**Hand-over after the visit: lunar rover for a university test bed**

The customer is a new space robotics group. It wants to practise lunar sampling in a pit of dry simulant and on dry ground outdoors, and needs its first vehicle before the next field season. Demand is two a year.

It needs a tracked lunar rover prototype with a sampling arm, stereo cameras and a solar panel.

- **Ground:** loose sand, mean pressure 5 kPa at most. Slopes of 20°. Stones 60 mm high under one side, with the load still shared and the body kept as level as practical. It turns on the spot without digging itself in.
- **Speed:** at least 60 mm/s on the level.
- **Clearance:** 120 mm under the body.
- **Sampling:** lift a 0.5 kg stone, about 70 mm across, from level ground 150 mm ahead of the body.
- **Vision:** lenses at least 600 mm above ground and 150 mm apart.
- **Handling:** two people carry it, so 45 kg at most with a stone aboard. To pass the lab's lift it stays within 1,300 mm long, 1,050 wide and 1,100 high, tracks straight.
- **Power:** 24 V, like the lab's chargers. Three hours of mixed work per charge, and at least 15 W of solar panel.
- **Environment:** fine abrasive dust, full sun, 5 to 35 °C. The tread must be of a kind that could later work through lunar day and night. Tracks should last 20 km.
- **Safety:** students stand beside it. An emergency stop takes power from every motor, the rover stays put on its slope, the arm doesn't drop, and the computer keeps logging.

Price aim: 80,000 euros of parts and work per rover. There is no budget for tooling that two rovers would have to pay for. They will repair it themselves, so few kinds of spares matter. Processes and suppliers are open.

# The design

**What 45 kg does on sand and stones**

I size everything at the limit: 45 kg is 441 N, or 110 N a corner if four corners share it. My bad case puts half the weight, 221 N, on one corner.

On a 20° slope the weight pulls back with 151 N. Rolling resistance in sand, taken as 0.2, adds 83 N. The tracks must pull 234 N.

**Four short crawlers instead of two long tracks**

Two tracks a metre long would meet the pressure limit. But a stone under one end lifts most of a rigid track, and every turn drags its ends sideways.

I choose four steered crawlers, each with 267 x 92 mm on the ground: 441 / (4 x 0.267 x 0.092) = 4.5 kPa. They turn 44° nose-in and 60° nose-out. With the front noses 44° in and the rear ones 57° out, all four roll about one point 190 mm ahead of the rocker axis.

**Keeping the body level**

Each side has a rocker beam with ±20° of travel. A balance bar across the deck could link them, but its pivot and link joints would work in the dust. Four bought mitre gears inside the body do the same job: the beams turn oppositely and the body keeps their mean angle.

The crawlers can't pitch on their beam, so a stone under one of them tips the beam about the far end of the other. That end is at least 730 mm away, and 60 mm gives asin(60/730) = 4.7° at most. The body pitches by half of that.

The track's middle lies 130 mm outside the beam, so 221 N twists it with 29 N m. An open channel with 2.5 mm walls would be soft in twist. A bonded 0.8 mm lid closes it to a box, and the glue line then carries about 5 MPa.

**A metal tread that bends without bending metal**

Rubber belts are out for lunar temperatures. A solid inner strip of 0.2 mm steel would see about 193,000 x 0.2 / 76 = 510 MPa at each idler, at its holes and welds, some 48,000 times in 20 km over the two idlers. I use bought stainless spiral-link mesh, which hinges instead.

Pairs of C-springs in 0.8 mm stainless strip join it to an outer mesh 14 mm further out. They carry 43 aluminium cleats per crawler. Sixteen pins on a hardened 420 disc enter eyelets at 19.5 mm pitch. Two springs in the nose fork tension the band to 84 N.

**Drive and steering**

One sprocket turn moves the band 16 x 19.5 = 312 mm, an effective radius of 49.7 mm. The slope needs 234 / 4 x 0.0497 = 2.9 N m per drive. A 30 W gearmotor at 150:1 with a 2:1 bevel pair gives 10 N m. At 14 rpm that is 73 mm/s.

The motor stands upright inboard of the track, where it is easy to reach. The bevel gear hangs in a hub with two 6804 bearings behind a lip seal.

Turning a standing front crawler scrubs the sand about 177 mm from its steering axis: 0.7 x 110 x 0.177 = 14 N m. A size 14 strain wave unit takes 11 N m on average and 28 N m as a repeated peak; its 20 W motor gives about 15. That margin is too thin for a guessed friction, so the torque must be measured in the sand. Steering at a standstill is a short duty at best, and a corner that carries half the weight must roll while it steers. The unit's output bearing sees 19 N m of tilt in normal running and 65 N m with 221 N on the nose, and the supplier's rating must cover that. Many catalogue units of this size allow only about 41 N m, so the steering needs one with a stronger bearing.

**An arm that shares the steering's joints**

Base, shoulder, elbow and wrist use the same reducer and seal as the steering. A smaller wrist unit would save weight, but eight equal units serve the price and the spares shelf better.

At full stretch I count 1.4 kg of upper arm at 0.14 m, 1.7 kg of forearm and hand at 0.35 m, and the stone at 0.59 m. Together they need about 10.7 N m at the shoulder, too near the 11 N m average to rely on, but well inside the 28 N m peak. Picking with the forearm upright needs about 7 N m.

Base, shoulder and elbow have equal spring-applied brakes. The base needs one because across a 20° slope the stretched arm turns it with (10.7 + 3.6 x 9.81 x 0.07) x sin 20° = 4.5 N m, which I don't leave to the gears' friction. On the motor's back, 0.1 N m holds 0.1 x 6 x 100 = 60 N m at the joint. Three fingers on a single-start worm hook under the stone with about 20 N each.

**Body, mast and panel**

A welded tub would pull the rocker bores out of line. Two milled 6061 side plates, screwed to sawn bars, hold them instead, and laser-cut 5052 sheet closes the box. Gold PET film reflects the sun.

Two bars on edge hold the differential. If someone lifts the body by its front with 221 N, they react 221 x 0.322 = 71 N m.

A 30 mm square mast carries the cameras, 176 mm apart, on two bus servos. The 20 W panel stands behind on its own post.

**Making two a year**

Nothing here can pay for a mould or a die. Round pieces are turned, plates, blocks and brackets milled, bars and tubes sawn, and sheet is laser-cut and bent. The shapes follow: flat faces, round seats, drilled lightening holes. Steering heads and crawler brackets fit either side; only carriers, covers and side plates are handed.

Motors, reducers, gears, bearings, seals, mesh, cameras, battery and computer are bought. The small forearm collar is sintered PA12.

**Power, leads and the stop**

The battery is 24 V, 10 Ah, 30 A; all motor peaks together draw 26 A. It lies at the rear of the belly, against the arm's weight.

Three equal driver boards serve left, right and arm. The stop button's first contact opens their relays and its second puts the bridges to sleep and sets the brakes, even if a relay has welded. The two camera servos have no such bridge and would stay live behind a welded relay, so their supply also passes a second relay, which the button's second contact holds. The computer has its own supply.

Looms leave the body above the rocker pivots and run along the beams. The arm's five leads start at one plug on the step and hang in loops at the joints. Camera leads run inside the mast.

**Building and reaching it**

The body grows from the differential outward: blocks and gears on their plate, then pivot housings, side plates and bars. Floor pan, step, deck and film follow, then the rockers.

Each crawler is built with its nose idler run back, which slackens the band for fitting. It is tensioned only after the cover ties the axles together. Arm and mast go on next. The front and rear walls close last and serve as service doors.

**Check against the brief**

- Pressure: met, 4.5 kPa mean at 45 kg.
- Slope: torque met, 2.9 of 10 N m; grip in sand to be tested.
- Stones: rocker travel met, 4.7 / 2 = 2.4 of 20°; climbing to be tested.
- Turning on the spot: geometry met; digging-in to be tested.
- Speed: met by gearing, 73 mm/s.
- Clearance: met, about 133 mm under the tips of the battery straps' screws.
- Stone pick-up: reach met, about 195 mm ahead with the forearm upright and nearer with it leaning back; grip on rough stones to be tested.
- Lenses: met, 718 mm high when level, about 630 tilted fully down, 176 apart.
- Size: met, about 1,126 x 924 x 975 mm with the forearm upright.
- Mass: to be tested. My budget is 35 kg, but the pieces add up to about 40, with most of the excess in the crawlers.
- Three hours: to be tested. I expect about 60 W while it drives on level ground, or four hours from 24 x 10 = 240 Wh.
- Solar panel: met, 20 W rated.
- Dust and heat: not shown. The joints have lip seals, but the 18 mm grommets are open round the looms and need filling. How hot the closed body gets in full sun at 35 °C has to be worked out.
- Tread for lunar temperatures: met in principle, all metal.
- 20 km of track: to be tested; I don't know how fast sand wears the mesh hinges.
- Emergency stop: power cut and logging met by the circuit, even if one relay has welded. The arm doesn't drop: its brakes hold 60 N m against 10.7. Holding on a slope is to be tested: drives, arm base, shoulder and elbow have brakes, but steering and wrist rely on their gears' friction.
- Students beside it: missed; a steering crawler can crush a hand against the body. The arm and the open tracks can pinch too, and need guards or force limits.
- Price: not costed; quotes and hours must be set against the 80,000 euros before release. Shared joints, bought mesh and processes without moulds or dies serve it.

Of the weak spots still open, three weigh most. The crawlers have no pitch axis, so on a stone they bear on an edge; they need one, unless the customer agrees to do without, which I still have to ask. The C-springs reach an estimated 870 MPa at peak pull, against a yield of about 1,000; their fatigue over some 24,000 band turns in 20 km must be worked out, and thicker strip used if it falls short. The worst is that a crawler at full lock passes the body by only a few millimetres, and can crush a student's finger or hand. A hand needs 100 mm (ISO 13854), but the lift leaves only (1,050 - 924) / 2 = 63 mm a side, so before release the crawlers must move out to make room for pressure-sensitive edges on body and beam that stop the steering at a touch. I still have to work out how far the steering runs on after a touch, how thick the edges must be for that, and what the longer overhang does to beams and steering bearings. The model doesn't have this yet: its crawlers stand close to the body, without sensitive edges.

design.py (build123d, millimetres) builds the pieces and their assembly, and ends with product, the parts list, where each made piece names the folder of its shop programs. Its other words: bodies: what moves as one, the first standing still; joins: how the copies of a body hold; joints: a tree, each at 0 in the pose drawn; stops: copies that meet at the end of a range; couples: gears, screws, belts and cables; springs: their two ends; cables: drawn only; order: each copy with the way it comes from, and how far; show: about six seconds of the product at work; yearly: how many are made in a year; spec: the ratings, loads, sizes and flows of such a product; drives: what moves each axis; tools: tool points with their payload. Part 1 of 5:

FILE: design.py
"""Lunar rover prototype: four steered crawlers on two rockers, a sampling arm, a stereo mast and an upright solar panel."""
import math
from collections import defaultdict
from functools import cache

from build123d import *


# ---- Body. The front is -y, the rover's left is +x; the rocker axis lies at y = 0.
HALF_W, BELLY_HALF_W = 250, 139
FRONT_Y, RISER_Y, REAR_Y = -322, -171, 232
DECK_Z, STEP_Z, WING_Z, BELLY_Z = 320, 285, 203, 139
PAN_T, SKIN_T, STEP_T, SIDE_T, FOIL_T, BEND_R = 1, 2, 3, 6, 0.2, 2
BAR, BELLY_BAR_L = 12, 266
INNER_HALF_W, EDGE_X = HALF_W - SIDE_T, HALF_W - SIDE_T / 2
SUNK_EDGE_X = HALF_W - 3.5  # the skins' edge screws are M2.5, so that their seats stay inside the sheet
INNER_FRONT_Y, INNER_REAR_Y = FRONT_Y + SKIN_T, REAR_Y - SKIN_T
FRONT_BAR_Y, REAR_BAR_Y = INNER_FRONT_Y + BAR / 2, INNER_REAR_Y - BAR / 2
STEP_BAR_Y, DECK_BAR_Y = RISER_Y - 8, RISER_Y + 14
STEP_BAR_Z, DECK_BAR_Z, BELLY_BAR_Z = STEP_Z - STEP_T - BAR / 2, DECK_Z - SKIN_T - BAR / 2, BELLY_Z + PAN_T + BAR / 2
BAR_TOP_X, BAR_FACE_X = (-170, -45, 45, 170), (-130, 0, 130)
BELLY_FLOOR_X, BELLY_FACE_X = (-80, 80), (-110, 110)
DECK_EDGE_Y, STEP_EDGE_Y, PAN_EDGE_Y, WALL_EDGE_Z = (-70, 130), (-246,), (-295, -120, 100, 205), 222
SPINE_W, SPINE_T = 66, 8
LOOM_HOLES, GROMMET_HOLE, GROMMET_BORE = ((-18, 303), (18, 303)), 22, 18  # the bore passes a loom's plug
FOIL_SEAM_Z = STEP_Z - 5

# ---- Rockers and differential
PIVOT_Z, ROCKER_RANGE = 258, 20
BEAM_X, BEAM_H, BEAM_HUB_W, BEAM_W, BEAM_END_W, BEAM_WALL = 256, 44, 44, 28, 38, 2.5
BEAM_HUB_Y, BEAM_TAPER_Y, BEAM_LID_T, CLIP_Y = 45, 150, 0.8, 205
HUB_CAP_H, HUB_CAP_BOLTS, HUB_CAP_RECESS = 6, 37, (31, 4.5)
BEAM_TOP, LOOM_X = PIVOT_Z + BEAM_H / 2, BEAM_X + BEAM_W / 2
HALF_SHAFT_D, HALF_SHAFT_BORE, HALF_SHAFT_X, HALF_SHAFT_FLAT = 20, 10, 17, 8.5
PIVOT_BOLTS, PIVOT_SPIGOT, PIVOT_LIP, PIVOT_RECESS = 60, 48, 38, 4
CIRCLIP_T, CIRCLIP_GROOVE_D, CIRCLIP_GROOVE_W = 1.2, 19, 1.3  # DIN 471 for a shaft of 20
DIFF_MODULE, DIFF_TEETH, DIFF_BACK = 2, 24, 40
BLOCK_W, BLOCK_T, BLOCK_DROP, BLOCK_FOOT, BLOCK_BOLT_X, BLOCK_DOWEL_X = 40, 17, 33, 8, 26, 16
DIFF_PLATE_T, DIFF_BAR_Y, DIFF_BAR_T, DIFF_BAR_H, DIFF_BAR_BOLTS, CROSS_PIN_D = 4, 68, 8, 25, (-7, 7), 12
DIFF_BAR_Z = PIVOT_Z - BLOCK_DROP + DIFF_BAR_H / 2
BUFFER_D, BUFFER_DROP, STOP_PIN_D, STOP_PIN_L, STOP_COLLAR = 16, 44, 12, 36, (18, 4)
BUFFER_Y = (BUFFER_DROP * math.cos(math.radians(ROCKER_RANGE)) - (BEAM_H + BUFFER_D) / 2) / math.sin(math.radians(ROCKER_RANGE))
CROSS_BARS = ((FRONT_BAR_Y, STEP_BAR_Z), (STEP_BAR_Y, STEP_BAR_Z))
DIFF_BAR_ENDS = tuple((s * DIFF_BAR_Y, DIFF_BAR_Z + z) for s in (-1, 1) for z in DIFF_BAR_BOLTS)
STOP_PINS = tuple((s * BUFFER_Y, PIVOT_Z - BUFFER_DROP) for s in (-1, 1))
DECK_BARS = ((DECK_BAR_Y, DECK_BAR_Z), (REAR_BAR_Y, DECK_BAR_Z))

# ---- Crawler. In its side view the sprocket is the origin, and the nose lies toward -x.
SPROCKET_D, IDLER_D, ROLLER_D = 98.1, 76, 36  # pins, eyes, springs and cleats all have one pitch, 19.5
NOSE, TAIL, IDLER_DROP = 205, 62, 74
BAND_T, INNER_BAND_W, OUTER_BAND_W, BAND_GAP = 1.2, 65, 88, 14
MESH_T, MESH_OPENINGS, INNER_OPENINGS, MESH_WEB = 1.2, 16, 6, 2
# One pair bears the drive's peak, 283 N at one cleat's tip, and a quarter of the weight with 870 MPa in its bows
SPRING_W, SPRING_T, SPRING_BOW, SPRING_TOP_END, SPRING_FOOT_END = 16, 0.8, 14.5, 21, 25
CLEATS, CLEAT, CLEAT_T, CLEAT_L, CLEAT_HOLE, RIVET_SPAN = 43, 10, 1.5, 92, 6, 34
PINS, PIN_D, PIN_H, PIN_HOLE, SPROCKET_T = 16, 5, 4.5, 5.4, 4
PIN_ROOT, PIN_STRAIGHT, PIN_TAPER = 1, 1.5, 30  # the band lies on the drums, and its eyes bear on a pin's straight part
WHEEL_W, WHEEL_FLANGE_T, WHEEL_FLANGE_H, WHEEL_RIM, WHEEL_WEB = 70, 2, 2, 1.5, 4
SPROCKET_HUB, IDLER_HUB = (24, 26), (30, 40)  # diameter and length
TRACK_DEPTH = BAND_T + BAND_GAP + MESH_T + CLEAT
DRIVE_Z = TRACK_DEPTH + 0.2 + IDLER_D / 2 + IDLER_DROP  # round an idler a cleat's tip stands 0.2 further out
WHEELS = (((-NOSE, -IDLER_DROP), IDLER_D / 2), ((TAIL, -IDLER_DROP), IDLER_D / 2), ((0, 0), SPROCKET_D / 2))
ROAD_WHEELS = tuple((x, -IDLER_DROP - (IDLER_D - ROLLER_D) / 2) for x in (-120, -25))
TIE_RODS = ((-80, -68),)
TENSIONER_ALONG, TENSIONER_SLOT, TENSIONER_RISE, BRUSH_ALONG, BRUSH_H, HOLDER = 98, 12, 11, 41, 9, 8
# Across the crawler, outward from the steering axis
CARRIER_U, CARRIER_T, TRACK_U, COVER_U, COVER_T = 26, 8, 86, 146, 2
AXLE_U = CARRIER_U + CARRIER_T
AXLE_L, AXLE_SHOULDER = COVER_U - AXLE_U, TRACK_U - IDLER_HUB[1] / 2 - AXLE_U
CARRIER_RIBS, RIB_DROP, RIB_H, RIB_T = ((-201, -152), (-132, -116), (-99, -55)), 76, 8, 3  # each from and to, on the inboard face
COVER_OUTLINE = ((-243, -41), (-243, -80), (-196, -122), (84, -122), (112, -84), (112, -50), (42, 58), (-14, 58))

# ---- Take-up of the nose idler: x runs back from its axle, z outward from the track's middle
FORK_BAR, FORK_TIP, FORK_WEB, FORK_BACK, FORK_FOOT = 14, -8, 50, 58, (14, 24, 6)  # the foot's front, height and thickness
FORK_HALF = TRACK_U - AXLE_U
FORK_BOLTS, FORK_DOWELS, FORK_COVER_BOLT = tuple((x, y) for x in (20, 52) for y in (-9, 9)), ((36, -9), (36, 9)), (54, 0)
JOURNAL_D, FITTING_TRAVEL, RECOIL = 6, 9, 1.5  # run back for fitting, the idler gives 18 of band; in use it gives 3, too little to lift the band off the pins
PLUNGER, TAKE_UP_BORE, JACK_SCREW, JACK_THREAD = (5, 30, 8, 2), 8.5, (10, 12), 25  # the plunger's stem and head, each as diameter and length
TAKE_UP_WIRE, TAKE_UP_D, TAKE_UP_COILS, TAKE_UP_FREE = 1.4, 8, 13, 39.5  # 84 N each, which is also the band's tension
TAKE_UP_FITTED, TAKE_UP_Z = PLUNGER[1] + RECOIL, FORK_HALF - FORK_BAR / 2

# ---- Drive
DRIVE_MODULE, PINION_TEETH, GEAR_TEETH, GEAR_BACK, PINION_SHOULDER, PINION_BACK = 1.25, 18, 36, 25, 25, 45
GEAR_SHIM = 0.5  # picked from 0.3 to 0.7, in steps of 0.05, for 0.15 of backlash
GEARBOX_W, GEARBOX_TOP, GEARBOX_BORE, GEARBOX_BOLT = 56, 40, 48, 21
GEARBOX_TOP_BOLTS = tuple((u, y) for u in (-7, 7) for y in (-22, 22))
GEARBOX_DOWELS = ((0, -20), (0, 20))
# With the nose turned in, the body's front corner sweeps past the gearbox's back and through the bracket's waist
GEARBOX_BACK, GEARBOX_FLOOR, WAIST_R, WAIST_ALONG = 17, 2.5, 20, 65
PINION_WAY = 26
BRACKET_T, BRACKET_W = 8, 50
HUB_END_U, OUTER_BEARING_U = 71, 59

# ---- Strain wave unit, size 14, 100:1. Its output face is z = 0, and all eight joints share it.
UNIT_OUT_D, UNIT_D, UNIT_FLANGE_D, UNIT_FLANGE_Z, UNIT_H = 40, 48, 58, 22, 28
UNIT_OUT_BOLTS, UNIT_BOLTS, SEAL_D, SEAL_Z, SEAL_W = 22, 52, 55, 17, 4
WAVE_HUB_Z, WAVE_SET_Z = 14, 17
# N m. The size's limits for average and repeated peak load; at 500 rpm in or less it lasts longer under 11 than under its catalogue's 7.8 at 2000
UNIT_RATED, UNIT_PEAK = 11, 28

# ---- Gearmotors: diameter, gearhead length, whole length, pilot, bolt circle, screw, shaft, shaft length
DRIVE_MOTOR = (32, 43, 110, 16, 26, 3, 6, 21)
STEER_MOTOR = (26, 30, 88, 10, 19, 3, 6, 21)
ARM_MOTOR = (42, 14, 28, 16, 26, 3, 6, 22)
GRIP_MOTOR = (22, 28, 64, 10, 17, 2, 4, 15)
ENCODER_H, ENCODER_BOLTS, ENCODER_PLUG, BRAKE_D, BRAKE_H, BRAKE_BOLTS = 16, 19, (24, 0, 7), 38, 20, 30
TERMINALS, TAIL_Z = ((-17, 0, 4.5), (-17, 0, 11)), -8  # an encoder's two lead entries, and where the lead leaves a motor or brake
PLUG_L, PLUG_BOOT_D, PLUG_BOOT_H = 10, 9, 11
SEAM_W, SEAM_DEPTH = 1, 0.5

# ---- Steering
STEER_X, STEER_Y, STEER_REACH, NOSE_IN, NOSE_OUT = 314, 290, 75, 44, 60
STEER_POSE = {"front left": -4, "rear left": -2, "front right": 0, "rear right": 0}
CUP_FLOOR, HEAD_W, HEAD_L, HEAD_H, STEER_MOTOR_H, MOTOR_PLATE_T = 5, 40, 48, 82, 64, 5
STEER_OUT_Z = DRIVE_Z + GEARBOX_TOP + BRACKET_T + CUP_FLOOR
HEAD_Z = STEER_OUT_Z + UNIT_H
HEAD_BOLTS = tuple((y, z) for y in (-18, 18) for z in (-14, 2))  # from the steering axis and the beam's middle
HEAD_DOWELS, HEAD_FLANGE_T = ((-16, -6), (16, -6)), 7
STOP_DOWEL_ANGLE, STOP_DOWEL_R, STOP_RADII, STOP_BOLTS = 80, 22.5, (30, 38), ((-5, 33.6), (5, 33.6))
STOP_H = CUP_FLOOR + UNIT_H + HEAD_FLANGE_T
MOTOR_PLATE_BOLTS = tuple((x, y) for x in (-12, 12) for y in (-13, 13))
MITRE_MODULE, MITRE_TEETH, MITRE_BACK = 1, 20, 21
SENSOR_BOLTS, SENSOR_ROD_L, ROD_SEAT = 32, 118, 3.05

# ---- Arm, and its pose
ARM_Y, PEDESTAL_H, PEDESTAL_BOLTS, ARM_OFFSET, UPPER_ARM = -242, 56, 74, 70, 280
ARM_YAW, ARM_DIP, FOREARM_LEAN, WRIST_TURN = -7, 11, 14, -95
DRUM_D, DRUM_END, DRUM_FLOOR, DRUM_BOLTS, DRUM_SCREWS = 62, 22, 6, 53, 10
DRUM_SPIGOT, DRUM_SPIGOT_H = 47, 2
HOUSING_H, HOUSING_WEB, PAD_Y, PAD_W, PAD_DROP, MOTOR_TURN = 50, 8, 32, 46, 27, 60
PAD_BOLTS = tuple((x, z) for x in (-12, 12) for z in (-15, 15))
WAVE_SET_ANGLE = -90  # the way to the wave generator's set screw lies under the bracket's foot
ARM_PLATE_T, ARM_FOOT_T, BRACKET_DROP = 6, 5.5, 33
EYE_T, EYE_NECK, TENON_L, TENON_BOLTS = 20, 56, 28, (7, 21)
LINK_H, LINK_WALL = 30, 2
OUTPUT_X = -4  # the output faces of shoulder and elbow, from the arm's middle plane
CAP_D, CAP_H, CAP_SEAT, SLEEVE_H, SLEEVE_FLOOR = 68, 72, 5, 20, 3
BASE_PLUG_D, BASE_PLUG_L = 18, 26
WRIST_DRUM_L, FOREARM_D, FOREARM_WALL, FOREARM_L, COLLAR_AT = 48, 34, 2, 165, 136
WRIST_DRUM_D, SLEEVE_SEAM, HOUSING_SEAM, WRIST_SEAM = 52, 11, -25, -40
GRIP_D, GRIP_HOUSING_H, GRIP_SPIGOT, PALM_T, PALM_BOLTS, KNUCKLE_DROP = 44, 24, 14, 6, 35, 12
WORM_MODULE, WORM_D, WORM_TEETH, WORM_WHEEL_W, WORM_END = 0.8, 12, 24, 8, 10
THRUST_D, THRUST_H, CAGE_H, CAGE_T, CAGE_BOSS, CAGE_LEG_D, CAGE_SPIGOT = 10, 4, 28, 5, (14, 9), 7, 1.5
WORM_HUB_D, WORM_SHOULDER_D, WORM_FLOAT, BEARING_FLANGE = 9.6, 7.2, 0.1, (11.2, 0.6)  # the flange of a bearing MF106
KNUCKLE_R = (WORM_D + WORM_MODULE * WORM_TEETH) / 2
FINGER_W, FINGER_BEND, FINGER_HOOK, FINGER_TIP, FINGER_FORK, FINGER_PIN_R, GRIP_RANGE = 14, (36, -8), (41, -40), (35, -57), 28, 5.5, 40
STONE_D = 70  # a sample of 0.5 kg

# ---- Mast, head and panel
MAST_Y, MAST, MAST_WALL, MAST_L, MAST_FLANGE, MAST_FLANGE_T, MAST_PLUG, MAST_BOLTS = -121, 30, 2, 316, 60, 6, 20, 48
SERVO_W, SERVO_L, SERVO_H, SERVO_NOSE, HORN_T, HORN_BOLTS = 28, 46, 28, 12, 2, 14
SERVO_FOOT_BOLTS, SERVO_END_BOLTS = ((-10, 27), (10, 27)), ((-8, 6), (8, 6), (-8, 22), (8, 22))
PAN_AHEAD = 8  # the pan axis stands ahead of the mast's, so that the lenses pass the panel by 13 at any tilt
PAN_Y, PAN_SERVO_BOLTS = MAST_Y - PAN_AHEAD, [(x, y - PAN_AHEAD) for x, y in SERVO_FOOT_BOLTS]
TILT_Y, TILT_Z = -93, 742
PAN_BRACKET_T = 4
CAMERA_BAR_Y, CAMERA_Z, CAMERA_BAR_T, BASELINE = -120, 723, 3, 176
CAMERA_W, CAMERA_H, CAMERA_DEPTH, LENS_DROP, CAMERA_CHAMFER, CAMERA_COVER = 52, 60, 41, 5, 3, 15
CAMERA_BOLTS, YOKE_BOLTS, CAMERA_SOCKET, CAMERA_PLUG_L = ((-15, -20), (15, 20)), (-7, 7), (16, -CAMERA_H / 2, 10), 26
POST_Y, POST_D, POST_WALL, POST_L, POST_FOOT, POST_FOOT_H, POST_BOLTS = 46, 25, 1.5, 600, 68, 56, 52
PANEL_W, PANEL_Z, PANEL_TURN, PANEL_STAND_OFF = 440, 645, 15, 20
PANEL_H, PANEL_T, CLAMP_HEIGHTS, CLAMP_T, CLAMP_BOLTS = 330, 6, (60, 250), 14, 52
DOG_D, DOG_L, DOG_HOLE = 2.5, 2, 2.6  # the point of a set screw ISO 4028 M4, which keys the post
ARM_PLUG = (100, -200)

# ---- Electrics
BOARD_T, STANDOFF_H, BOARD_INSET = 1.6, 8, 5
DRIVER_BOARD, POWER_BOARD = (80, 130), (110, 140)
DRIVER_PLACES, POWER_PLACE = ((194, 145), (-194, 145), (194, -165)), (-68, -160)
BATTERY, BATTERY_PLAY, STRAP_Y, STRAP_W, STRAP_T, STRAP_BOLT_X = (190, 130, 72), 0.5, (120, 185), 20, 1.5, 112
BATTERY_Y = REAR_BAR_Y - (BAR + BATTERY[1] + BATTERY_PLAY) / 2
BELLY_BAR_Y = (FRONT_BAR_Y, 2 * BATTERY_Y - REAR_BAR_Y, REAR_BAR_Y)  # the battery lies between the last two
BATTERY_PAD, PAD_SQUEEZE, BATTERY_PAD_X = (20, 20, 3), 0.8, 80
COMPUTER, RADIO, ATTITUDE = (100, 110, 36), (56, 80, 22), (38, 38, 20)
COMPUTER_PLACE, RADIO_PLACE, ATTITUDE_PLACE = (62, -150), (-194, -150), (0, -272)
STOP_PLACE, SWITCH_PLACE, JACK_PLACE, AERIAL_PLACE = (-70, 270), (60, 270), (100, 270), (-130, 270)

CLEAR = {2: 2.4, 2.5: 2.9, 3: 3.4, 4: 4.5, 5: 5.5, 6: 6.6}  # clearance holes, ISO 273 medium
PITCH = {2: 0.4, 2.5: 0.45, 3: 0.5, 4: 0.7, 5: 0.8, 6: 1}
SUNK_HEAD = {2: (3.8, 1.2), 2.5: (4.7, 1.5), 3: (5.5, 1.65), 4: (8.4, 2.7)}  # diameter and height, ISO 7046
SUNK_SEAT = {2: 4.4, 2.5: 5.5, 3: 6.3, 4: 9.4}  # countersinks, ISO 15065
BURIED = 0.25  # where another piece lies over a head, its seat is so much deeper
TIGHT = 0.006  # on the radius of a bearing's press seat
CLINCH_HOLE = {3: 4.2, 4: 5.4}
BEARINGS = {"MF106": (6, 7.4, 10, 3), "686": (6, 8.2, 13, 5), "6800": (10, 12.9, 19, 5),
            "6000": (10, 15.1, 26, 8), "6804": (20, 23.8, 32, 7), "6902": (15, 19.2, 28, 7), "6004": (20, 27, 42, 12)}
HUB_SEAT, PINION_SEAT = (BEARINGS[name][2] - 2 * TIGHT for name in ("6804", "6902"))
WORM_SEAT = BEARINGS["MF106"][2] - 0.01
DOWEL_GRIP, DOWEL_PLAY = 0.02, 0.05  # a dowel's holes are reamed so much under size where it is pressed, and over size where it locates
END_TAP = {3: 10, 4: 12, 5: 14, 6: 14}  # depths of the tapped holes in the ends of shafts and rods
ON_BASE = (Align.CENTER, Align.CENTER, Align.MIN)
X, Y, Z = Vector(1, 0, 0), Vector(0, 1, 0), Vector(0, 0, 1)


# ================================================================ Features that many pieces share

def polar(r, degrees):
    return r * math.cos(math.radians(degrees)), r * math.sin(math.radians(degrees))


def ring(d, count, first=0):
    return [polar(d / 2, first + 360 * k / count) for k in range(count)]


def corners(w, h):
    return [(x * w / 2, y * h / 2) for x in (-1, 1) for y in (-1, 1)]


def lathe_sketch(profile):
    """A half section from (radius, z) corners; a third number chamfers that corner."""
    points = []
    for before, here, after in zip(profile[-1:] + profile[:-1], profile, profile[1:] + profile[:1]):
        corner = Vector(*here[:2])
        points += [corner + (Vector(*p[:2]) - corner).normalized() * here[2] for p in (before, after)] if len(here) > 2 else [corner]
    with BuildSketch(Plane.XZ) as half:
        with BuildLine():
            Polyline(*points, close=True)
        make_face()
    return half.sketch


def sleeve(bore, outside, z0, z1):
    return lathe_sketch([(bore / 2, z0), (outside / 2, z0), (outside / 2, z1), (bore / 2, z1)])


def seam(d, z):
    """A fine groove round a drum, from z upward."""
    revolve(sleeve(d - 2 * SEAM_DEPTH, d + 1, z, z + SEAM_W), Axis.Z, mode=Mode.SUBTRACT)


def block(x0, x1, y0, y1, z0, z1, mode=Mode.ADD):
    with Locations(((x0 + x1) / 2, (y0 + y1) / 2, (z0 + z1) / 2)):
        Box(abs(x1 - x0), abs(y1 - y0), abs(z1 - z0), mode=mode)


def holes(mouths, along, d, depth, sink=0):
    """Holes that start at the mouths and run along a direction; sink is the diameter of a 90 degree countersink."""
    with Locations(*[Plane(origin=m, z_dir=along) for m in mouths]):
        Cylinder(d / 2, depth, align=ON_BASE, mode=Mode.SUBTRACT)
        if sink:
            Cone(sink / 2, d / 2, (sink - d) / 2, align=ON_BASE, mode=Mode.SUBTRACT)


def sunk_holes(mouths, along, screw, depth, deeper=0):
    holes(mouths, along, CLEAR[screw], depth, SUNK_SEAT[screw] + 2 * deeper)


def radial_holes(d, z, angles, size, depth):
    for a in angles:
        holes([(*polar(d / 2, a), z)], (*polar(-1, a), 0), size, depth)


def level(points, z):
    return [(x, y, z) for x, y in points]


def strip_sketch(path, t, radii, plane=Plane.XY):
    """The section of bent sheet: path is its middle line with sharp corners, radii the inner bend radii."""
    points = [Vector(*p) for p in path]
    turns = range(1, len(points) - 1)
    radii = radii if isinstance(radii, list) else [radii] * len(turns)
    left = lambda way: Vector(-way.Y, way.X)
    sides = []
    for shift in (t / 2, -t / 2):
        arcs = []
        for k, r in zip(turns, radii):
            a, b = (points[k] - points[k - 1]).normalized(), (points[k + 1] - points[k]).normalized()
            hand, half = math.copysign(1, a.cross(b).Z), math.radians(a.get_angle(b)) / 2
            centre, radius = points[k] + (b - a).normalized() * (r + t / 2) / math.cos(half), r + t / 2 - hand * shift
            arcs.append([centre + way * radius for way in (left(a) * -hand, (a - b).normalized(), left(b) * -hand)])
        arcs = [[points[0] + left((points[1] - points[0]).normalized()) * shift], *arcs, [points[-1] + left((points[-1] - points[-2]).normalized()) * shift]]
        joints = zip(arcs, arcs[1:])
        edges = [Edge.make_three_point_arc(*a) for a in arcs if len(a) == 3] + [Edge.make_line(a[-1], b[0]) for a, b in joints if (a[-1] - b[0]).length > 1e-6]
        sides.append((edges, arcs[0][0], arcs[-1][-1]))
    return plane * Face(Wire(sides[0][0] + sides[1][0] + [Edge.make_line(sides[0][k], sides[1][k]) for k in (1, 2)]))


def rounded_sketch(points, r, plane=Plane.XY):
    face = Face(Wire.make_polygon([Vector(*p) for p in points]))
    return plane * (face.fillet_2d(r, face.vertices()) if r else face)


def flatted_sketch(d, flat, z):
    """A round with a flat toward +x, at that distance from the axis."""
    with BuildSketch(Plane.XY.offset(z)) as section:
        Circle(d / 2)
        with Locations((flat + d / 2, 0)):
            Rectangle(d, d, mode=Mode.SUBTRACT)
    return section.sketch


def keyseat_sketch(width, length, floor, z):
    """The floor of a DIN 6885 keyseat that opens toward +x."""
    with BuildSketch(Plane.YZ.offset(floor)) as seat:
        with Locations((0, z)):
            SlotOverall(length, width, rotation=90)
    return seat.sketch


# ================================================================ Track

def run_normals():
    """The outward direction, in degrees, of the bottom run, the rear run and the long front run."""
    out = []
    for ((x0, y0), r0), ((x1, y1), r1) in zip(WHEELS, WHEELS[1:] + WHEELS[:1]):
        heading = math.degrees(math.atan2(y1 - y0, x1 - x0)) % 360
        out.append(heading - math.degrees(math.acos((r0 - r1) / math.hypot(x1 - x0, y1 - y0))))
    return out


def on_run(k, along, out):
    """A point of the run that leaves wheel k: so far along it, and so far outside the wheels' rims."""
    (centre, r), normal = WHEELS[k], run_normals()[k]
    return Vector(*centre) + Vector(*polar(r + out, normal)) + Vector(*polar(along, normal + 90))


def stations():
    """Where the inner band has an eye, a pair of springs and a cleat, each with its outward direction; the first lies half a pitch past the sprocket's top."""
    normals, spans = run_normals(), []
    for k, (centre, r) in enumerate(WHEELS):
        end = Vector(*WHEELS[k - 2][0]) + Vector(*polar(WHEELS[k - 2][1], normals[k]))
        spans += [math.radians((normals[k] - normals[k - 1]) % 360) * (r + BAND_T / 2), (end - on_run(k, 0, 0)).length]
    top = sum(spans[:4]) + math.radians(90 - normals[1]) * (SPROCKET_D + BAND_T) / 2
    out = []
    for i in range(CLEATS):
        s, k = (top + (i + 0.5) * sum(spans) / CLEATS) % sum(spans), 0
        while s > spans[k]:
            s, k = s - spans[k], k + 1
        centre, r = WHEELS[k // 2]
        angle = normals[k // 2] if k % 2 else normals[k // 2 - 1] + math.degrees(s / (r + BAND_T / 2))
        out.append((on_run(k // 2, s, 0) if k % 2 else Vector(*centre) + Vector(*polar(r, angle)), angle))
    return out


def flats(width, out):
    """Both ends of a flat of that width under each cleat, so far outside the wheels' rims."""
    return [p + Vector(*polar(out, a)) + Vector(*polar(s * width / 2, a + 90)) for p, a in stations() for s in (-1, 1)]


def by_nose(points):
    """Points of the take-up, in the crawler's side view."""
    return [(x - NOSE, y - IDLER_DROP) for x, y in points]


SPRING_R = BAND_GAP / 2 - 2 * SPRING_T
SPRING_BACK = SPRING_BOW - SPRING_R
SPRING_PATH = [(SPRING_TOP_END, BAND_GAP - SPRING_T / 2), (SPRING_BACK, BAND_GAP - SPRING_T / 2), (SPRING_BACK, SPRING_T / 2), (SPRING_FOOT_END, SPRING_T / 2)]
TENSIONER = tuple(on_run(2, TENSIONER_ALONG, -ROLLER_D / 2))[:2]
SLOT_MIDDLE = (TENSIONER[0], TENSIONER[1] + TENSIONER_RISE - TENSIONER_SLOT / 2)
BRUSH_HOLDER = tuple(on_run(1, BRUSH_ALONG, -BRUSH_H - HOLDER / 2))[:2]
AXLES = (WHEELS[1][0], *ROAD_WHEELS)
COVER_SCREWS = (*AXLES, *TIE_RODS, BRUSH_HOLDER, *by_nose([FORK_COVER_BOLT]))


def make_mesh(under, t, width, flat, openings, hole, hole_z):
    """An endless mesh of flat wire spirals that hinge in each other; under each cleat it lies flat, and has its holes."""
    ends, across = flats(flat, under + t / 2), (width - MESH_WEB) / openings
    with BuildPart() as band:
        with BuildSketch():
            add(rounded_sketch(flats(flat, under + t), 0))
            add(rounded_sketch(flats(flat, under), 0), mode=Mode.SUBTRACT)
        extrude(amount=width / 2, both=True)
        with Locations(*[Plane(origin=p + Vector(*polar(under, a), z), x_dir=Z, z_dir=(*polar(1, a), 0)) for p, a in stations() for z in hole_z]):
            Cylinder(hole / 2, 3 * t, mode=Mode.SUBTRACT)
        for a, b in zip(ends[1::2], ends[2::2] + ends[:1]):
            with BuildSketch(Plane(origin=(a + b) / 2, x_dir=Z, z_dir=(b - a).cross(Z)).offset(-t)):
                with GridLocations(across, 0, openings, 1):
                    Rectangle(across - MESH_WEB, (b - a).length - 1)
        extrude(amount=2 * t, mode=Mode.SUBTRACT, clean=False)
    return band.part


def make_inner_band():
    """Four spirals to a cleat. Three lie under the springs' feet and hold the eye; the fourth is the link on which the band
    hinges round the wheels, so that no wire is bent. A cleat that bites tips its feet, and the band's pull at their edges rights it."""
    return make_mesh(0, BAND_T, INNER_BAND_W, SPRING_W, INNER_OPENINGS, PIN_HOLE, [0])


def make_outer_band():
    """Six spirals of 4.8 to a cleat, which slide together. A pitch of it spans anything from 17 to 28.8:
    it gathers to 19.5 on the runs and opens to 27.3 round an idler, so it never drags on the springs."""
    return make_mesh(BAND_T + BAND_GAP, MESH_T, OUTER_BAND_W, 2 * CLEAT_HOLE, MESH_OPENINGS, 2.1, [-RIVET_SPAN / 2, RIVET_SPAN / 2])


def make_track_spring():
    """Its upper leg ends under the cleat; its foot has round corners."""
    with BuildPart() as spring:
        extrude(strip_sketch(SPRING_PATH, SPRING_T, SPRING_R), SPRING_W / 2, both=True)
        fillet(spring.edges().filter_by(Axis.Y).group_by(Axis.X)[-1], 3)
        holes([(RIVET_SPAN / 2, BAND_GAP, 0)], -Y, 2.1, 2 * SPRING_T)
    return spring.part


def make_cleat():
    with BuildPart() as cleat:
        block(0, CLEAT, 0, CLEAT_T, -CLEAT_L / 2, CLEAT_L / 2)
        block(0, CLEAT_T, 0, CLEAT, -CLEAT_L / 2, CLEAT_L / 2)
        holes([(CLEAT_HOLE, 0, s * RIVET_SPAN / 2) for s in (-1, 1)], Y, 2.1, CLEAT_T)
    return cleat.part


def make_turned(profile):
    with BuildPart() as piece:
        revolve(lathe_sketch(profile), Axis.Z)
    return piece.part


def wheel_side(d, hub, web):
    """One side of a flanged wheel, from the hub's end over the web to the rim."""
    r, w = d / 2, WHEEL_W / 2
    return [(hub[0] / 2, hub[1] / 2), (hub[0] / 2, web), (r - WHEEL_RIM, web), (r - WHEEL_RIM, w),
            (r + WHEEL_FLANGE_H, w), (r + WHEEL_FLANGE_H, w - WHEEL_FLANGE_T), (r, w - WHEEL_FLANGE_T)]


def windows_sketch(d, hub, spoke, rim=5):
    with BuildSketch() as windows:
        Circle(d / 2 - rim)
        Circle(hub[0] / 2 + 2, mode=Mode.SUBTRACT)
        Rectangle(d, spoke, mode=Mode.SUBTRACT)
        Rectangle(spoke, d, mode=Mode.SUBTRACT)
        fillet(windows.vertices(), 5.5)
    return windows.sketch


DRUM_WEB_Z, SPOKE_BOLTS, IDLER_HALF = SPROCKET_T / 2 + 2, ring(60, 4), IDLER_HUB[1] / 2
FIRST_PIN = 180 / PINS
PIN_TIP = PIN_D / 2 - (PIN_H - PIN_STRAIGHT) * math.tan(math.radians(PIN_TAPER))
PIN_PROFILE = [(0, -2 * PIN_ROOT), (PIN_D / 2, -2 * PIN_ROOT), (PIN_D / 2, PIN_STRAIGHT), (PIN_TIP, PIN_H), (0, PIN_H)]
IDLER_BEARINGS = ((-IDLER_HALF, -Z), (IDLER_HALF - 8, Z))  # where each lies, and the side that it comes from
SPROCKET_DRUM_PROFILE = [(6, SPROCKET_T / 2, 0.3), (6, SPROCKET_HUB[1] / 2), *wheel_side(SPROCKET_D, SPROCKET_HUB, DRUM_WEB_Z), (SPROCKET_D / 2, SPROCKET_T / 2)]
IDLER_SIDE = [(11.5, IDLER_HALF - 8), (13 - TIGHT, IDLER_HALF - 8), (13 - TIGHT, IDLER_HALF, 0.3), *wheel_side(IDLER_D, IDLER_HUB, WHEEL_WEB / 2)]  # with the seat of a sealed bearing 6000-2RS
IDLER_PROFILE = IDLER_SIDE + [(r, -z, *c) for r, z, *c in reversed(IDLER_SIDE)]


def make_sprocket():
    """A hardened disc between two drums. Its pins have round flanks, to match the band's holes, and taper noses."""
    pin = make_turned(PIN_PROFILE)
    with BuildPart() as disc:
        with BuildSketch():
            Circle(SPROCKET_D / 2 - PIN_ROOT)
            add(windows_sketch(SPROCKET_D, SPROCKET_HUB, 8), mode=Mode.SUBTRACT)
        extrude(amount=SPROCKET_T / 2, both=True)
        with PolarLocations(SPROCKET_D / 2, PINS, FIRST_PIN):
            add(pin, rotation=(0, 90, 0))
        Cylinder(SPROCKET_D, SPROCKET_T, mode=Mode.INTERSECT)
        holes([(0, 0, SPROCKET_T)], -Z, 12, 2 * SPROCKET_T)
        block(0, 7.8, -2, 2, -SPROCKET_T, SPROCKET_T, Mode.SUBTRACT)  # DIN 6885 keyway 4
        holes(level(SPOKE_BOLTS, SPROCKET_T), -Z, CLEAR[3], 2 * SPROCKET_T)
    return disc.part


def make_sprocket_drum():
    with BuildPart() as drum:
        revolve(lathe_sketch(SPROCKET_DRUM_PROFILE), Axis.Z)
        extrude(windows_sketch(SPROCKET_D, SPROCKET_HUB, 8), DRUM_WEB_Z, mode=Mode.SUBTRACT)
        block(0, 7.8, -2, 2, 0, SPROCKET_HUB[1], Mode.SUBTRACT)  # DIN 6885 keyway 4
        holes(level(SPOKE_BOLTS, 0), Z, CLEAR[3], DRUM_WEB_Z)
    return drum.part


def make_idler():
    with BuildPart() as wheel:
        revolve(lathe_sketch(IDLER_PROFILE), Axis.Z)
        extrude(windows_sketch(IDLER_D, IDLER_HUB, 6), WHEEL_WEB, both=True, mode=Mode.SUBTRACT)
    return wheel.part


ROLLER_HALF, END_FLOAT = IDLER_HALF, 0.3
ROLLER_HOLES, ROLLER_HOLE_D = ring(27.5, 10), 5  # they lighten it
ROLLER_SEAT, ROLLER_SEAT_Z = BEARINGS["6800"][2] - 0.08, ROLLER_HALF - BEARINGS["6800"][3]  # for two sealed bearings 6800-2RS
ROLLER_BEARINGS = ((-ROLLER_HALF, -Z), (ROLLER_SEAT_Z, Z))
ROLLER_SIDE = [(8.5, ROLLER_SEAT_Z), (ROLLER_SEAT / 2, ROLLER_SEAT_Z), (ROLLER_SEAT / 2, ROLLER_HALF, 0.3), (ROLLER_D / 2, ROLLER_HALF, 0.5)]
ROLLER_PROFILE = ROLLER_SIDE + [(r, -z, *c) for r, z, *c in reversed(ROLLER_SIDE)]
RING_CHAMFER = 0.7  # it keeps a shoulder to the bearing's inner ring
AXLE_ROOT = [(0, 0.5 - CARRIER_T), (3.99, 0.5 - CARRIER_T, 0.4), (3.99, 0), (7, 0, 0.3), (7, AXLE_SHOULDER, RING_CHAMFER), (5, AXLE_SHOULDER)]
AXLE_PROFILE = [*AXLE_ROOT, (5, AXLE_L, 0.5), (0, AXLE_L)]
WHEEL_END = AXLE_SHOULDER + IDLER_HUB[1]
TENSIONER_L = WHEEL_END + END_FLOAT
TENSIONER_AXLE_PROFILE = [*AXLE_ROOT, (5, TENSIONER_L, 0.5), (0, TENSIONER_L)]
AXLE_SPACER_L = AXLE_L - WHEEL_END - END_FLOAT  # the cover seats on the axle, and leaves the wheel its end float
AXLE_SPACER_PROFILE = [(5.05, 0, 0.2), (6.4, 0, 0.2), (6.4, AXLE_SPACER_L, 0.2), (5.05, AXLE_SPACER_L, 0.2)]
TIE_ROD_D = 8


def make_roller():
    with BuildPart() as roller:
        revolve(lathe_sketch(ROLLER_PROFILE), Axis.Z)
        holes(level(ROLLER_HOLES, -ROLLER_HALF), Z, ROLLER_HOLE_D, 2 * ROLLER_HALF)
    return roller.part


def make_axle():
    with BuildPart() as axle:
        revolve(lathe_sketch(AXLE_PROFILE), Axis.Z)
        holes([(0, 0, 0.5 - CARRIER_T)], Z, 5, END_TAP[5])
        holes([(0, 0, AXLE_L)], -Z, 3, END_TAP[3])
    return axle.part


def make_tensioner_axle():
    with BuildPart() as axle:
        revolve(lathe_sketch(TENSIONER_AXLE_PROFILE), Axis.Z)
        holes([(0, 0, 0.5 - CARRIER_T)], Z, 5, END_TAP[5])
        holes([(0, 0, TENSIONER_L)], -Z, 4, END_TAP[4])
    return axle.part


def make_axle_spacer():
    return make_turned(AXLE_SPACER_PROFILE)


def make_tie_rod():
    with BuildPart() as rod:
        Cylinder(TIE_ROD_D / 2, AXLE_L, align=ON_BASE)
        holes([(0, 0, 0)], Z, 3, END_TAP[3])
        holes([(0, 0, AXLE_L)], -Z, 3, END_TAP[3])
    return rod.part


NOSE_AXLE_SIDE = [(6.5, IDLER_HALF - 8, 0.3), (5.003, IDLER_HALF - 8), (5.003, IDLER_HALF + 1), (4.9, IDLER_HALF + 2), (4.9, FORK_HALF - FORK_BAR - 0.2, 0.3),
                  (JOURNAL_D / 2, FORK_HALF - FORK_BAR - 0.2), (JOURNAL_D / 2, FORK_HALF - 1, 0.5), (0, FORK_HALF - 1)]  # k5 seats for two bearings 6000
NOSE_AXLE_PROFILE = NOSE_AXLE_SIDE + [(r, -z, *c) for r, z, *c in reversed(NOSE_AXLE_SIDE)]
FORK_SLOT_W = JOURNAL_D + 0.1


def make_nose_axle():
    return make_turned(NOSE_AXLE_PROFILE)


def make_idler_fork():
    """The nose axle slides in its two prongs; in each a screw presses a spring and a plunger against it."""
    inside, (foot_x, foot_h, foot_t) = FORK_HALF - FORK_BAR, FORK_FOOT
    with BuildPart() as fork:
        with BuildSketch(Plane.XZ) as plan:
            Polygon((FORK_TIP, -FORK_HALF), (FORK_BACK, -FORK_HALF), (FORK_BACK, COVER_U - TRACK_U), (FORK_WEB, COVER_U - TRACK_U), (FORK_WEB, FORK_HALF), (FORK_TIP, FORK_HALF),
                    (FORK_TIP, inside), (FORK_WEB, inside), (FORK_WEB, -inside), (FORK_TIP, -inside), align=None)
            fillet([v for v in plan.vertices() if abs(v.X - FORK_WEB) < 0.01 and v.Y < FORK_HALF + 1], 4.5)
        extrude(amount=FORK_BAR / 2, both=True)
        block(foot_x, FORK_BACK, -foot_h / 2, foot_h / 2, -FORK_HALF, foot_t - FORK_HALF)
        with BuildSketch():
            SlotCenterToCenter(2 * FITTING_TRAVEL, FORK_SLOT_W)
        extrude(amount=FORK_HALF, both=True, mode=Mode.SUBTRACT)
        mouths = [(FORK_BACK, 0, s * TAKE_UP_Z) for s in (-1, 1)]
        holes(mouths, -X, TAKE_UP_BORE, FORK_BACK - FORK_TIP)
        holes(mouths, -X, JACK_SCREW[0], JACK_THREAD)
        holes(level(FORK_BOLTS, -FORK_HALF), Z, 3, foot_t)
        holes(level(FORK_DOWELS, -FORK_HALF), Z, 3 - DOWEL_GRIP, foot_t)
        holes([(*FORK_COVER_BOLT, COVER_U - TRACK_U)], -Z, 3, 8)
    return fork.part


BRUSH_BOLTS = (-20, 20)


def make_brush_holder():
    with BuildPart() as holder:
        Box(HOLDER, HOLDER, AXLE_L, align=ON_BASE)
        holes([(0, 0, 0)], Z, 3, END_TAP[3])
        holes([(0, 0, AXLE_L)], -Z, 3, END_TAP[3])
        holes([(HOLDER / 2, 0, TRACK_U - AXLE_U + z) for z in BRUSH_BOLTS], -X, CLEAR[3], HOLDER)
    return holder.part


def make_carrier(side):
    """An upturned T that carries every wheel. It lies between gearbox and drive hub, so both faces are milled, to 0.03 in thickness."""
    with BuildPart() as carrier:
        with BuildSketch() as outline:
            with Locations(((TAIL - NOSE) / 2, -IDLER_DROP)):
                Rectangle(NOSE + TAIL + 24, 24)
            with Locations(*[(x, y + 2) for x, y in ROAD_WHEELS]):
                Rectangle(44, 26)
            Polygon((-58, -IDLER_DROP), (38, -IDLER_DROP), (30, 30), (-30, 30), (-30, -20), align=None)
            with Locations((BRUSH_HOLDER[0] - 14, BRUSH_HOLDER[1])):
                Rectangle(40, 12)
            fillet(outline.vertices(), 5)
        extrude(amount=CARRIER_T / 2, both=True)
        extrude(rounded_sketch([(-38, -62), (25, -62), (23, -36), (-25, -36)], 5), CARRIER_T, both=True, mode=Mode.SUBTRACT)
        with BuildSketch() as post:
            with Locations(SLOT_MIDDLE):
                SlotCenterToCenter(TENSIONER_SLOT, 22, rotation=90)
            with Locations((SLOT_MIDDLE[0], SLOT_MIDDLE[1] - TENSIONER_SLOT / 2)):
                Rectangle(22, SLOT_MIDDLE[1] + IDLER_DROP - TENSIONER_SLOT / 2, align=(Align.CENTER, Align.MAX))
        extrude(amount=CARRIER_T / 2, both=True)
        roots = [e for e in carrier.edges().filter_by(Axis.Z) if abs(e.center().Y + IDLER_DROP - 12) < 0.01 and abs(abs(e.center().X - TENSIONER[0]) - 11) < 0.01]
        fillet(roots, 5)
        with BuildSketch():
            with Locations(SLOT_MIDDLE):
                SlotCenterToCenter(TENSIONER_SLOT, 8.2, rotation=90)
        extrude(amount=CARRIER_T, both=True, mode=Mode.SUBTRACT)
        top = CARRIER_T / 2
        holes([(0, 0, top)], -Z, GEARBOX_BORE, CARRIER_T)
        holes(level(corners(2 * GEARBOX_BOLT, 2 * GEARBOX_BOLT), top), -Z, CLEAR[4], CARRIER_T)
        holes(level(AXLES, top), -Z, 8, CARRIER_T)
        holes(level((*TIE_RODS, BRUSH_HOLDER, *by_nose(FORK_BOLTS)), top), -Z, CLEAR[3], CARRIER_T)
        holes(level(by_nose(FORK_DOWELS), top), -Z, 3 + DOWEL_PLAY, CARRIER_T)
        for start, end in CARRIER_RIBS:
            block(start, end, -RIB_DROP - RIB_T / 2, RIB_T / 2 - RIB_DROP, -side * top, -side * (top + RIB_H))
    return carrier.part


def make_left_carrier():
    return make_carrier(1)


def make_right_carrier():
    return make_carrier(-1)


def make_side_cover(side):
    with BuildPart() as cover:
        extrude(rounded_sketch(COVER_OUTLINE, 10), COVER_T / 2, both=True)
        sunk_holes(level(COVER_SCREWS, side * COVER_T / 2), Z * -side, 3, COVER_T)
    return cover.part


def make_left_cover():
    return make_side_cover(1)


def make_right_cover():
    return make_side_cover(-1)


# ================================================================ Drive. In these pieces z runs outward from the motor's axis.

def make_gearbox():
    half = GEARBOX_W / 2
    with BuildPart() as box:
        with BuildSketch(Plane.XY.offset(-GEARBOX_BACK)) as outline:
            Polygon((-half, -half), (half, -half), (half, GEARBOX_TOP), (-half, GEARBOX_TOP), align=None)
            fillet(outline.vertices().group_by(Axis.Y)[0], 7)
        extrude(amount=CARRIER_U + GEARBOX_BACK)
        holes([(0, 0, CARRIER_U)], -Z, GEARBOX_BORE, CARRIER_U + GEARBOX_BACK - GEARBOX_FLOOR, GEARBOX_BORE + 0.6)
        holes(level(corners(2 * GEARBOX_BOLT, 2 * GEARBOX_BOLT), CARRIER_U), -Z, 4, 11)
        holes([(0, GEARBOX_TOP, 0)], -Y, PINION_SEAT, GEARBOX_TOP - PINION_SHOULDER, 28.6)  # for two bearings 6902
        holes([(0, GEARBOX_TOP, 0)], -Y, PINION_WAY, GEARBOX_TOP - 18)
        holes([(y, GEARBOX_TOP, u) for u, y in GEARBOX_TOP_BOLTS], -Y, 4, 11)
        holes([(y, GEARBOX_TOP, u) for u, y in GEARBOX_DOWELS], -Y, 3, 7)
    return box.part


DRIVE_HUB_PROFILE = [(HUB_SEAT / 2, GEAR_BACK - 2, 0.5), (GEARBOX_BORE / 2 - 0.02, GEAR_BACK - 2, 0.5), (GEARBOX_BORE / 2 - 0.02, AXLE_U), (35, AXLE_U), (35, AXLE_U + 4, 0.5),
                     (19, AXLE_U + 4), (19, HUB_END_U, 0.5), (HUB_SEAT / 2, HUB_END_U, 0.5), (HUB_SEAT / 2, OUTER_BEARING_U),
                     (14, OUTER_BEARING_U), (14, GEAR_BACK + 7), (HUB_SEAT / 2, GEAR_BACK + 7)]
SPROCKET_SEAT_U = TRACK_U - SPROCKET_HUB[1] / 2
GEAR_FACE_U, SHAFT_END_U = 8, TRACK_U + SPROCKET_HUB[1] / 2 - 0.3
DRIVE_SHAFT_PROFILE = [(0, GEAR_FACE_U + 0.3), (5.99, GEAR_FACE_U + 0.3, 0.5), (5.99, GEAR_BACK + 0.2), (10, GEAR_BACK + 0.2, 0.5), (10, OUTER_BEARING_U + 7),
                       (11, OUTER_BEARING_U + 7), (11, SPROCKET_SEAT_U, 0.5), (5.99, SPROCKET_SEAT_U), (5.99, SHAFT_END_U, 0.5), (0, SHAFT_END_U)]
DRIVE_KEYS = ((12, 17), (20, TRACK_U))  # length and middle

def make_drive_hub():
    """Seats for two bearings 6804 and a shaft seal 22 x 32 x 5."""
    with BuildPart() as hub:
        revolve(lathe_sketch(DRIVE_HUB_PROFILE), Axis.Z)
        holes(level(corners(2 * GEARBOX_BOLT, 2 * GEARBOX_BOLT), AXLE_U), Z, CLEAR[4], 4)
    return hub.part


BEARING_SPACER_PROFILE = [(10.05, GEAR_BACK + 7, 0.2), (11.8, GEAR_BACK + 7, 0.2), (11.8, OUTER_BEARING_U, 0.2), (10.05, OUTER_BEARING_U, 0.2)]


def make_bearing_spacer():
    """It leads the gear screw's force from inner ring to inner ring, past the balls."""
    return make_turned(BEARING_SPACER_PROFILE)


def make_drive_shaft():
    with BuildPart() as shaft:
        revolve(lathe_sketch(DRIVE_SHAFT_PROFILE), Axis.Z)
        for length, u in DRIVE_KEYS:
            extrude(keyseat_sketch(4, length, 3.5, u), 3, mode=Mode.SUBTRACT)
        holes([(0, 0, GEAR_FACE_U + 0.3)], Z, 5, END_TAP[5])
        holes([(0, 0, SHAFT_END_U)], -Z, 5, END_TAP[5])
    return shaft.part


def make_crawler_bracket():
    """The steering axis is the origin; the drive motor stands at +y."""
    half = BRACKET_W / 2
    with BuildPart() as bracket:
        with BuildSketch() as outline:
            Polygon((-half, 0), (half, 0), (half, STEER_REACH + 38), (-half, STEER_REACH + 38), align=None)
            fillet(outline.vertices().group_by(Axis.Y)[-1], 20)
            Circle(half)
            with Locations(*[(s * (GEARBOX_BACK + WAIST_R), WAIST_ALONG) for s in (-1, 1)]):
                Circle(WAIST_R, mode=Mode.SUBTRACT)
        extrude(amount=BRACKET_T)
        holes([(0, 0, 0)], Z, 12, BRACKET_T)
        holes(level(ring(UNIT_OUT_BOLTS, 6), 0), Z, CLEAR[4], BRACKET_T)
        holes(level(STOP_BOLTS, 0), Z, CLEAR[4], BRACKET_T)
        with Locations((0, STEER_REACH)):
            holes([(0, 0, 0)], Z, DRIVE_MOTOR[3], BRACKET_T)
            sunk_holes(level(ring(DRIVE_MOTOR[4], 3, -90), 0), Z, 3, BRACKET_T, BURIED)
            holes(level(GEARBOX_TOP_BOLTS, 0), Z, CLEAR[4], BRACKET_T)
            holes(level(GEARBOX_DOWELS, 0), Z, 3.1, BRACKET_T)
    return bracket.part


# ================================================================ Steering

CUP_INSIDE = [(SEAL_D / 2, SEAL_Z), (UNIT_D / 2 + 0.5, SEAL_Z), (UNIT_D / 2 + 0.5, 1.5), (UNIT_OUT_D / 2, 1.5, 0.3), (UNIT_OUT_D / 2, 0)]  # round the unit's output
CUP_RIM = [(UNIT_FLANGE_D / 2, SEAL_Z + SEAL_W), (SEAL_D / 2, SEAL_Z + SEAL_W, 0.3)]
STEERING_CUP_PROFILE = [(0, -CUP_FLOOR - 4), (5.98, -CUP_FLOOR - 4, 0.5), (5.98, -CUP_FLOOR), (26, -CUP_FLOOR, 1), (26, SEAL_Z - 2), (UNIT_FLANGE_D / 2, SEAL_Z - 2, 0.5), *CUP_RIM, *CUP_INSIDE, (0, 0)]
LOWER_SEAT, UPPER_SEAT = 5, STEER_MOTOR_H - MITRE_BACK - 5
STEERING_SEAT = 5.99  # g6: it slides through the 686 bearings and the gear
STEERING_SHAFT_PROFILE = [(1.7, WAVE_HUB_Z - UNIT_H), (3, WAVE_HUB_Z - UNIT_H, 0.3), (3, LOWER_SEAT - 2), (4, LOWER_SEAT - 2), (4, LOWER_SEAT), (STEERING_SEAT / 2, LOWER_SEAT), (STEERING_SEAT / 2, STEER_MOTOR_H - 10, 0.3), (1.7, STEER_MOTOR_H - 10)]


def make_steering_cup():
    with BuildPart() as cup:
        revolve(lathe_sketch(STEERING_CUP_PROFILE), Axis.Z)
        holes(level(ring(UNIT_OUT_BOLTS, 6), -CUP_FLOOR), Z, CLEAR[4], CUP_FLOOR)
        holes([(0, 0, 0)], -Z, ROD_SEAT, CUP_FLOOR + 4)
    return cup.part


def make_steering_head():
    """It stands on the reducer's flange; the motor comes from +y, and the beam lies on either flat side."""
    with BuildPart() as head:
        Cylinder(UNIT_FLANGE_D / 2, HEAD_FLANGE_T, align=ON_BASE)
        with BuildSketch():
            Circle(UNIT_FLANGE_D / 2)
            Rectangle(HEAD_W, HEAD_L, mode=Mode.INTERSECT)
        extrude(amount=HEAD_H)
        revolve(lathe_sketch([(0, 0), *HEAD_BORE, (0, HEAD_H)]), Axis.Z, mode=Mode.SUBTRACT)
        holes(level(HEAD_FOOT_BOLTS, 0), Z, CLEAR[3], HEAD_FLANGE_T)
        holes(level(HEAD_HOLES, 0), Z, HEAD_HOLE_D, UPPER_SEAT)
        with Locations(*level(HEAD_HOLES, UPPER_SEAT)):
            Cone(HEAD_HOLE_D / 2, 0, HEAD_HOLE_POINT, align=ON_BASE, mode=Mode.SUBTRACT)
        radial_holes(UNIT_FLANGE_D, HEAD_FLANGE_T / 2, STOP_DOWELS, 4 - DOWEL_GRIP, UNIT_FLANGE_D / 2 - STOP_DOWEL_R + 1)
        for s in (-1, 1):
            holes([(s * HEAD_W / 2, y, PIVOT_Z + z - HEAD_Z) for y, z in HEAD_DOWELS], X * -s, 4 + DOWEL_PLAY, 8)
        holes([(0, HEAD_L / 2, STEER_MOTOR_H)], -Y, 23, HEAD_L / 2)
        holes([(x, HEAD_L / 2, STEER_MOTOR_H + z) for x, z in MOTOR_PLATE_BOLTS], -Y, 3, 9)
        holes([(HEAD_W / 2, y, PIVOT_Z + z - HEAD_Z) for y, z in HEAD_BOLTS], -X, CLEAR[4], HEAD_W)
        holes(level(ring(SENSOR_BOLTS, 2), HEAD_H), -Z, 3, 8)
        holes([(HEAD_W / 2, 0, STEER_MOTOR_H - MITRE_SET_Z)], -X, 5, 10)  # the way to the gear's set screw
    return head.part


HEAD_RECESS = 2.5  # over the reducer's middle
HEAD_BORE = [(UNIT_OUT_D / 2, 0), (UNIT_OUT_D / 2, HEAD_RECESS), (6.5 - TIGHT, HEAD_RECESS, 0.3), (6.5 - TIGHT, LOWER_SEAT + 5), (5.5, LOWER_SEAT + 5),
             (5.5, UPPER_SEAT), (6.5 - TIGHT, UPPER_SEAT), (6.5 - TIGHT, UPPER_SEAT + 5, 0.3), (12.5, UPPER_SEAT + 5), (12.5, HEAD_H)]  # for bearings 686
HEAD_FOOT_BOLTS = [polar(UNIT_BOLTS / 2, a) for a in (22.5, 157.5, 202.5, 337.5)]
HEAD_HOLES, HEAD_HOLE_D, HEAD_HOLE_POINT = corners(26, 12), 10, 3  # drilled to lighten it
STOP_DOWELS = (270 - STOP_DOWEL_ANGLE, 270 + STOP_DOWEL_ANGLE)


def make_steering_stop():
    """A sector on the crawler bracket, which swings between the head's two dowels; upside down it serves the right side."""
    with BuildPart() as stop:
        with BuildSketch():
            Circle(STOP_RADII[1])
            Circle(STOP_RADII[0], mode=Mode.SUBTRACT)
            for dowel, hand in ((90 - STOP_DOWEL_ANGLE + NOSE_IN, 1), (90 + STOP_DOWEL_ANGLE - NOSE_OUT, -1)):
                with Locations(polar(2 + STOP_RADII[1], dowel + hand * 90)):
                    Rectangle(2 * STOP_RADII[1], 2 * STOP_RADII[1], rotation=dowel, mode=Mode.INTERSECT)
        extrude(amount=STOP_H / 2, both=True)
        for s in (-1, 1):
            holes(level(STOP_BOLTS, s * STOP_H / 2), Z * -s, 4, 11)
    return stop.part


def make_steering_shaft():
    """It is hollow for the sensor's rod, and has a flat for the wave generator and one for the gear."""
    with BuildPart() as shaft:
        revolve(lathe_sketch(STEERING_SHAFT_PROFILE), Axis.Z)
        block(2.5, 4, -3, 3, WAVE_HUB_Z - UNIT_H, LOWER_SEAT - 2.5, Mode.SUBTRACT)
        block(2.5, 4, -3, 3, UPPER_SEAT + 4.5, STEER_MOTOR_H, Mode.SUBTRACT)
    return shaft.part


def make_motor_plate():
    with BuildPart() as plate:
        with BuildSketch():
            RectangleRounded(32, 35, 3)
        extrude(amount=MOTOR_PLATE_T)
        holes([(0, 0, 0)], Z, STEER_MOTOR[3], MOTOR_PLATE_T)
        sunk_holes(level(ring(STEER_MOTOR[4], 3, -90), 0), Z, 3, MOTOR_PLATE_T, BURIED)
        holes(level(MOTOR_PLATE_BOLTS, 0), Z, CLEAR[3], MOTOR_PLATE_T)
    return plate.part


# ================================================================ Rockers and differential

# From, to and depth. The rib between the first two stands over the buffer, and takes its blow.
BEAM_POCKETS = ((17, 41, 40), (51, 100, 33), (103, 172, BEAM_W - BEAM_WALL), (175, STEER_Y - 24, BEAM_W - BEAM_WALL), (STEER_Y - 21, STEER_Y + 14, BEAM_END_W - 16))


def make_rocker_beam():
    """x runs along it, y up and z outward; it is pocketed from the side that faces the body."""
    end = STEER_Y + HEAD_L / 2 + 2
    half = [(end - 8, 0), (end, 8), (end, BEAM_END_W), (STEER_Y - 26, BEAM_END_W), (STEER_Y - 50, BEAM_W), (BEAM_TAPER_Y, BEAM_W), (BEAM_HUB_Y, BEAM_HUB_W)]
    with BuildPart() as beam:
        with BuildSketch(Plane.XZ) as plan:
            Polygon(*half, *[(-x, z) for x, z in reversed(half)], align=None)
            fillet([v for v in plan.vertices() if abs(v.X) < STEER_Y - 30], 40)
        extrude(amount=BEAM_H / 2, both=True)
        for start, stop, depth in BEAM_POCKETS:
            with BuildSketch():
                with GridLocations(start + stop, 0, 2, 1):
                    RectangleRounded(stop - start, BEAM_H - 2 * BEAM_WALL, 7)
            extrude(amount=depth, mode=Mode.SUBTRACT)
        holes([(0, 0, 0)], Z, HALF_SHAFT_D, BEAM_HUB_W, HALF_SHAFT_D + 0.6)
        block(-3, 3, 0, 12.8, 0, BEAM_HUB_W, Mode.SUBTRACT)  # DIN 6885 keyway 6
        holes([(0, -BEAM_H / 2, BEAM_HUB_W / 2)], Y, 5, 14)
        holes(level(ring(HUB_CAP_BOLTS, 6), BEAM_HUB_W), -Z, 2.5, 7)
        holes([(s * STEER_Y + y, z, BEAM_END_W) for s in (-1, 1) for y, z in HEAD_BOLTS], -Z, 4, 13)
        holes([(s * STEER_Y + y, z, BEAM_END_W) for s in (-1, 1) for y, z in HEAD_DOWELS], -Z, 4 - DOWEL_GRIP, 11)
    return beam.part


def make_beam_lid():
    """It shuts the pockets, and so makes the beam a box that bears the crawlers' twist."""
    with BuildPart() as lid:
        with BuildSketch():
            RectangleRounded(2 * STEER_Y + 35, BEAM_H - 0.2, 2)
            Circle(14, mode=Mode.SUBTRACT)
        extrude(amount=BEAM_LID_T)
    return lid.part


HUB_CAP_PROFILE = [(0, HUB_CAP_RECESS[1]), (HUB_CAP_RECESS[0] / 2, HUB_CAP_RECESS[1]), (HUB_CAP_RECESS[0] / 2, 0, 0.3), (BEAM_H / 2, 0, 0.3), (BEAM_H / 2, HUB_CAP_H, 0.8), (0, HUB_CAP_H)]


def make_hub_cap():
    """It covers the outer circlip, and shuts the hollow shaft against sand."""
    with BuildPart() as cap:
        revolve(lathe_sketch(HUB_CAP_PROFILE), Axis.Z)
        holes(level(ring(HUB_CAP_BOLTS, 6), 0), Z, CLEAR[2.5], HUB_CAP_H)
    return cap.part


STOP_PIN_PROFILE = [(0, 0), (STOP_COLLAR[0] / 2, 0, 0.3), (STOP_COLLAR[0] / 2, STOP_COLLAR[1], 0.3), (STOP_PIN_D / 2, STOP_COLLAR[1]), (STOP_PIN_D / 2, STOP_PIN_L, 0.5), (0, STOP_PIN_L)]
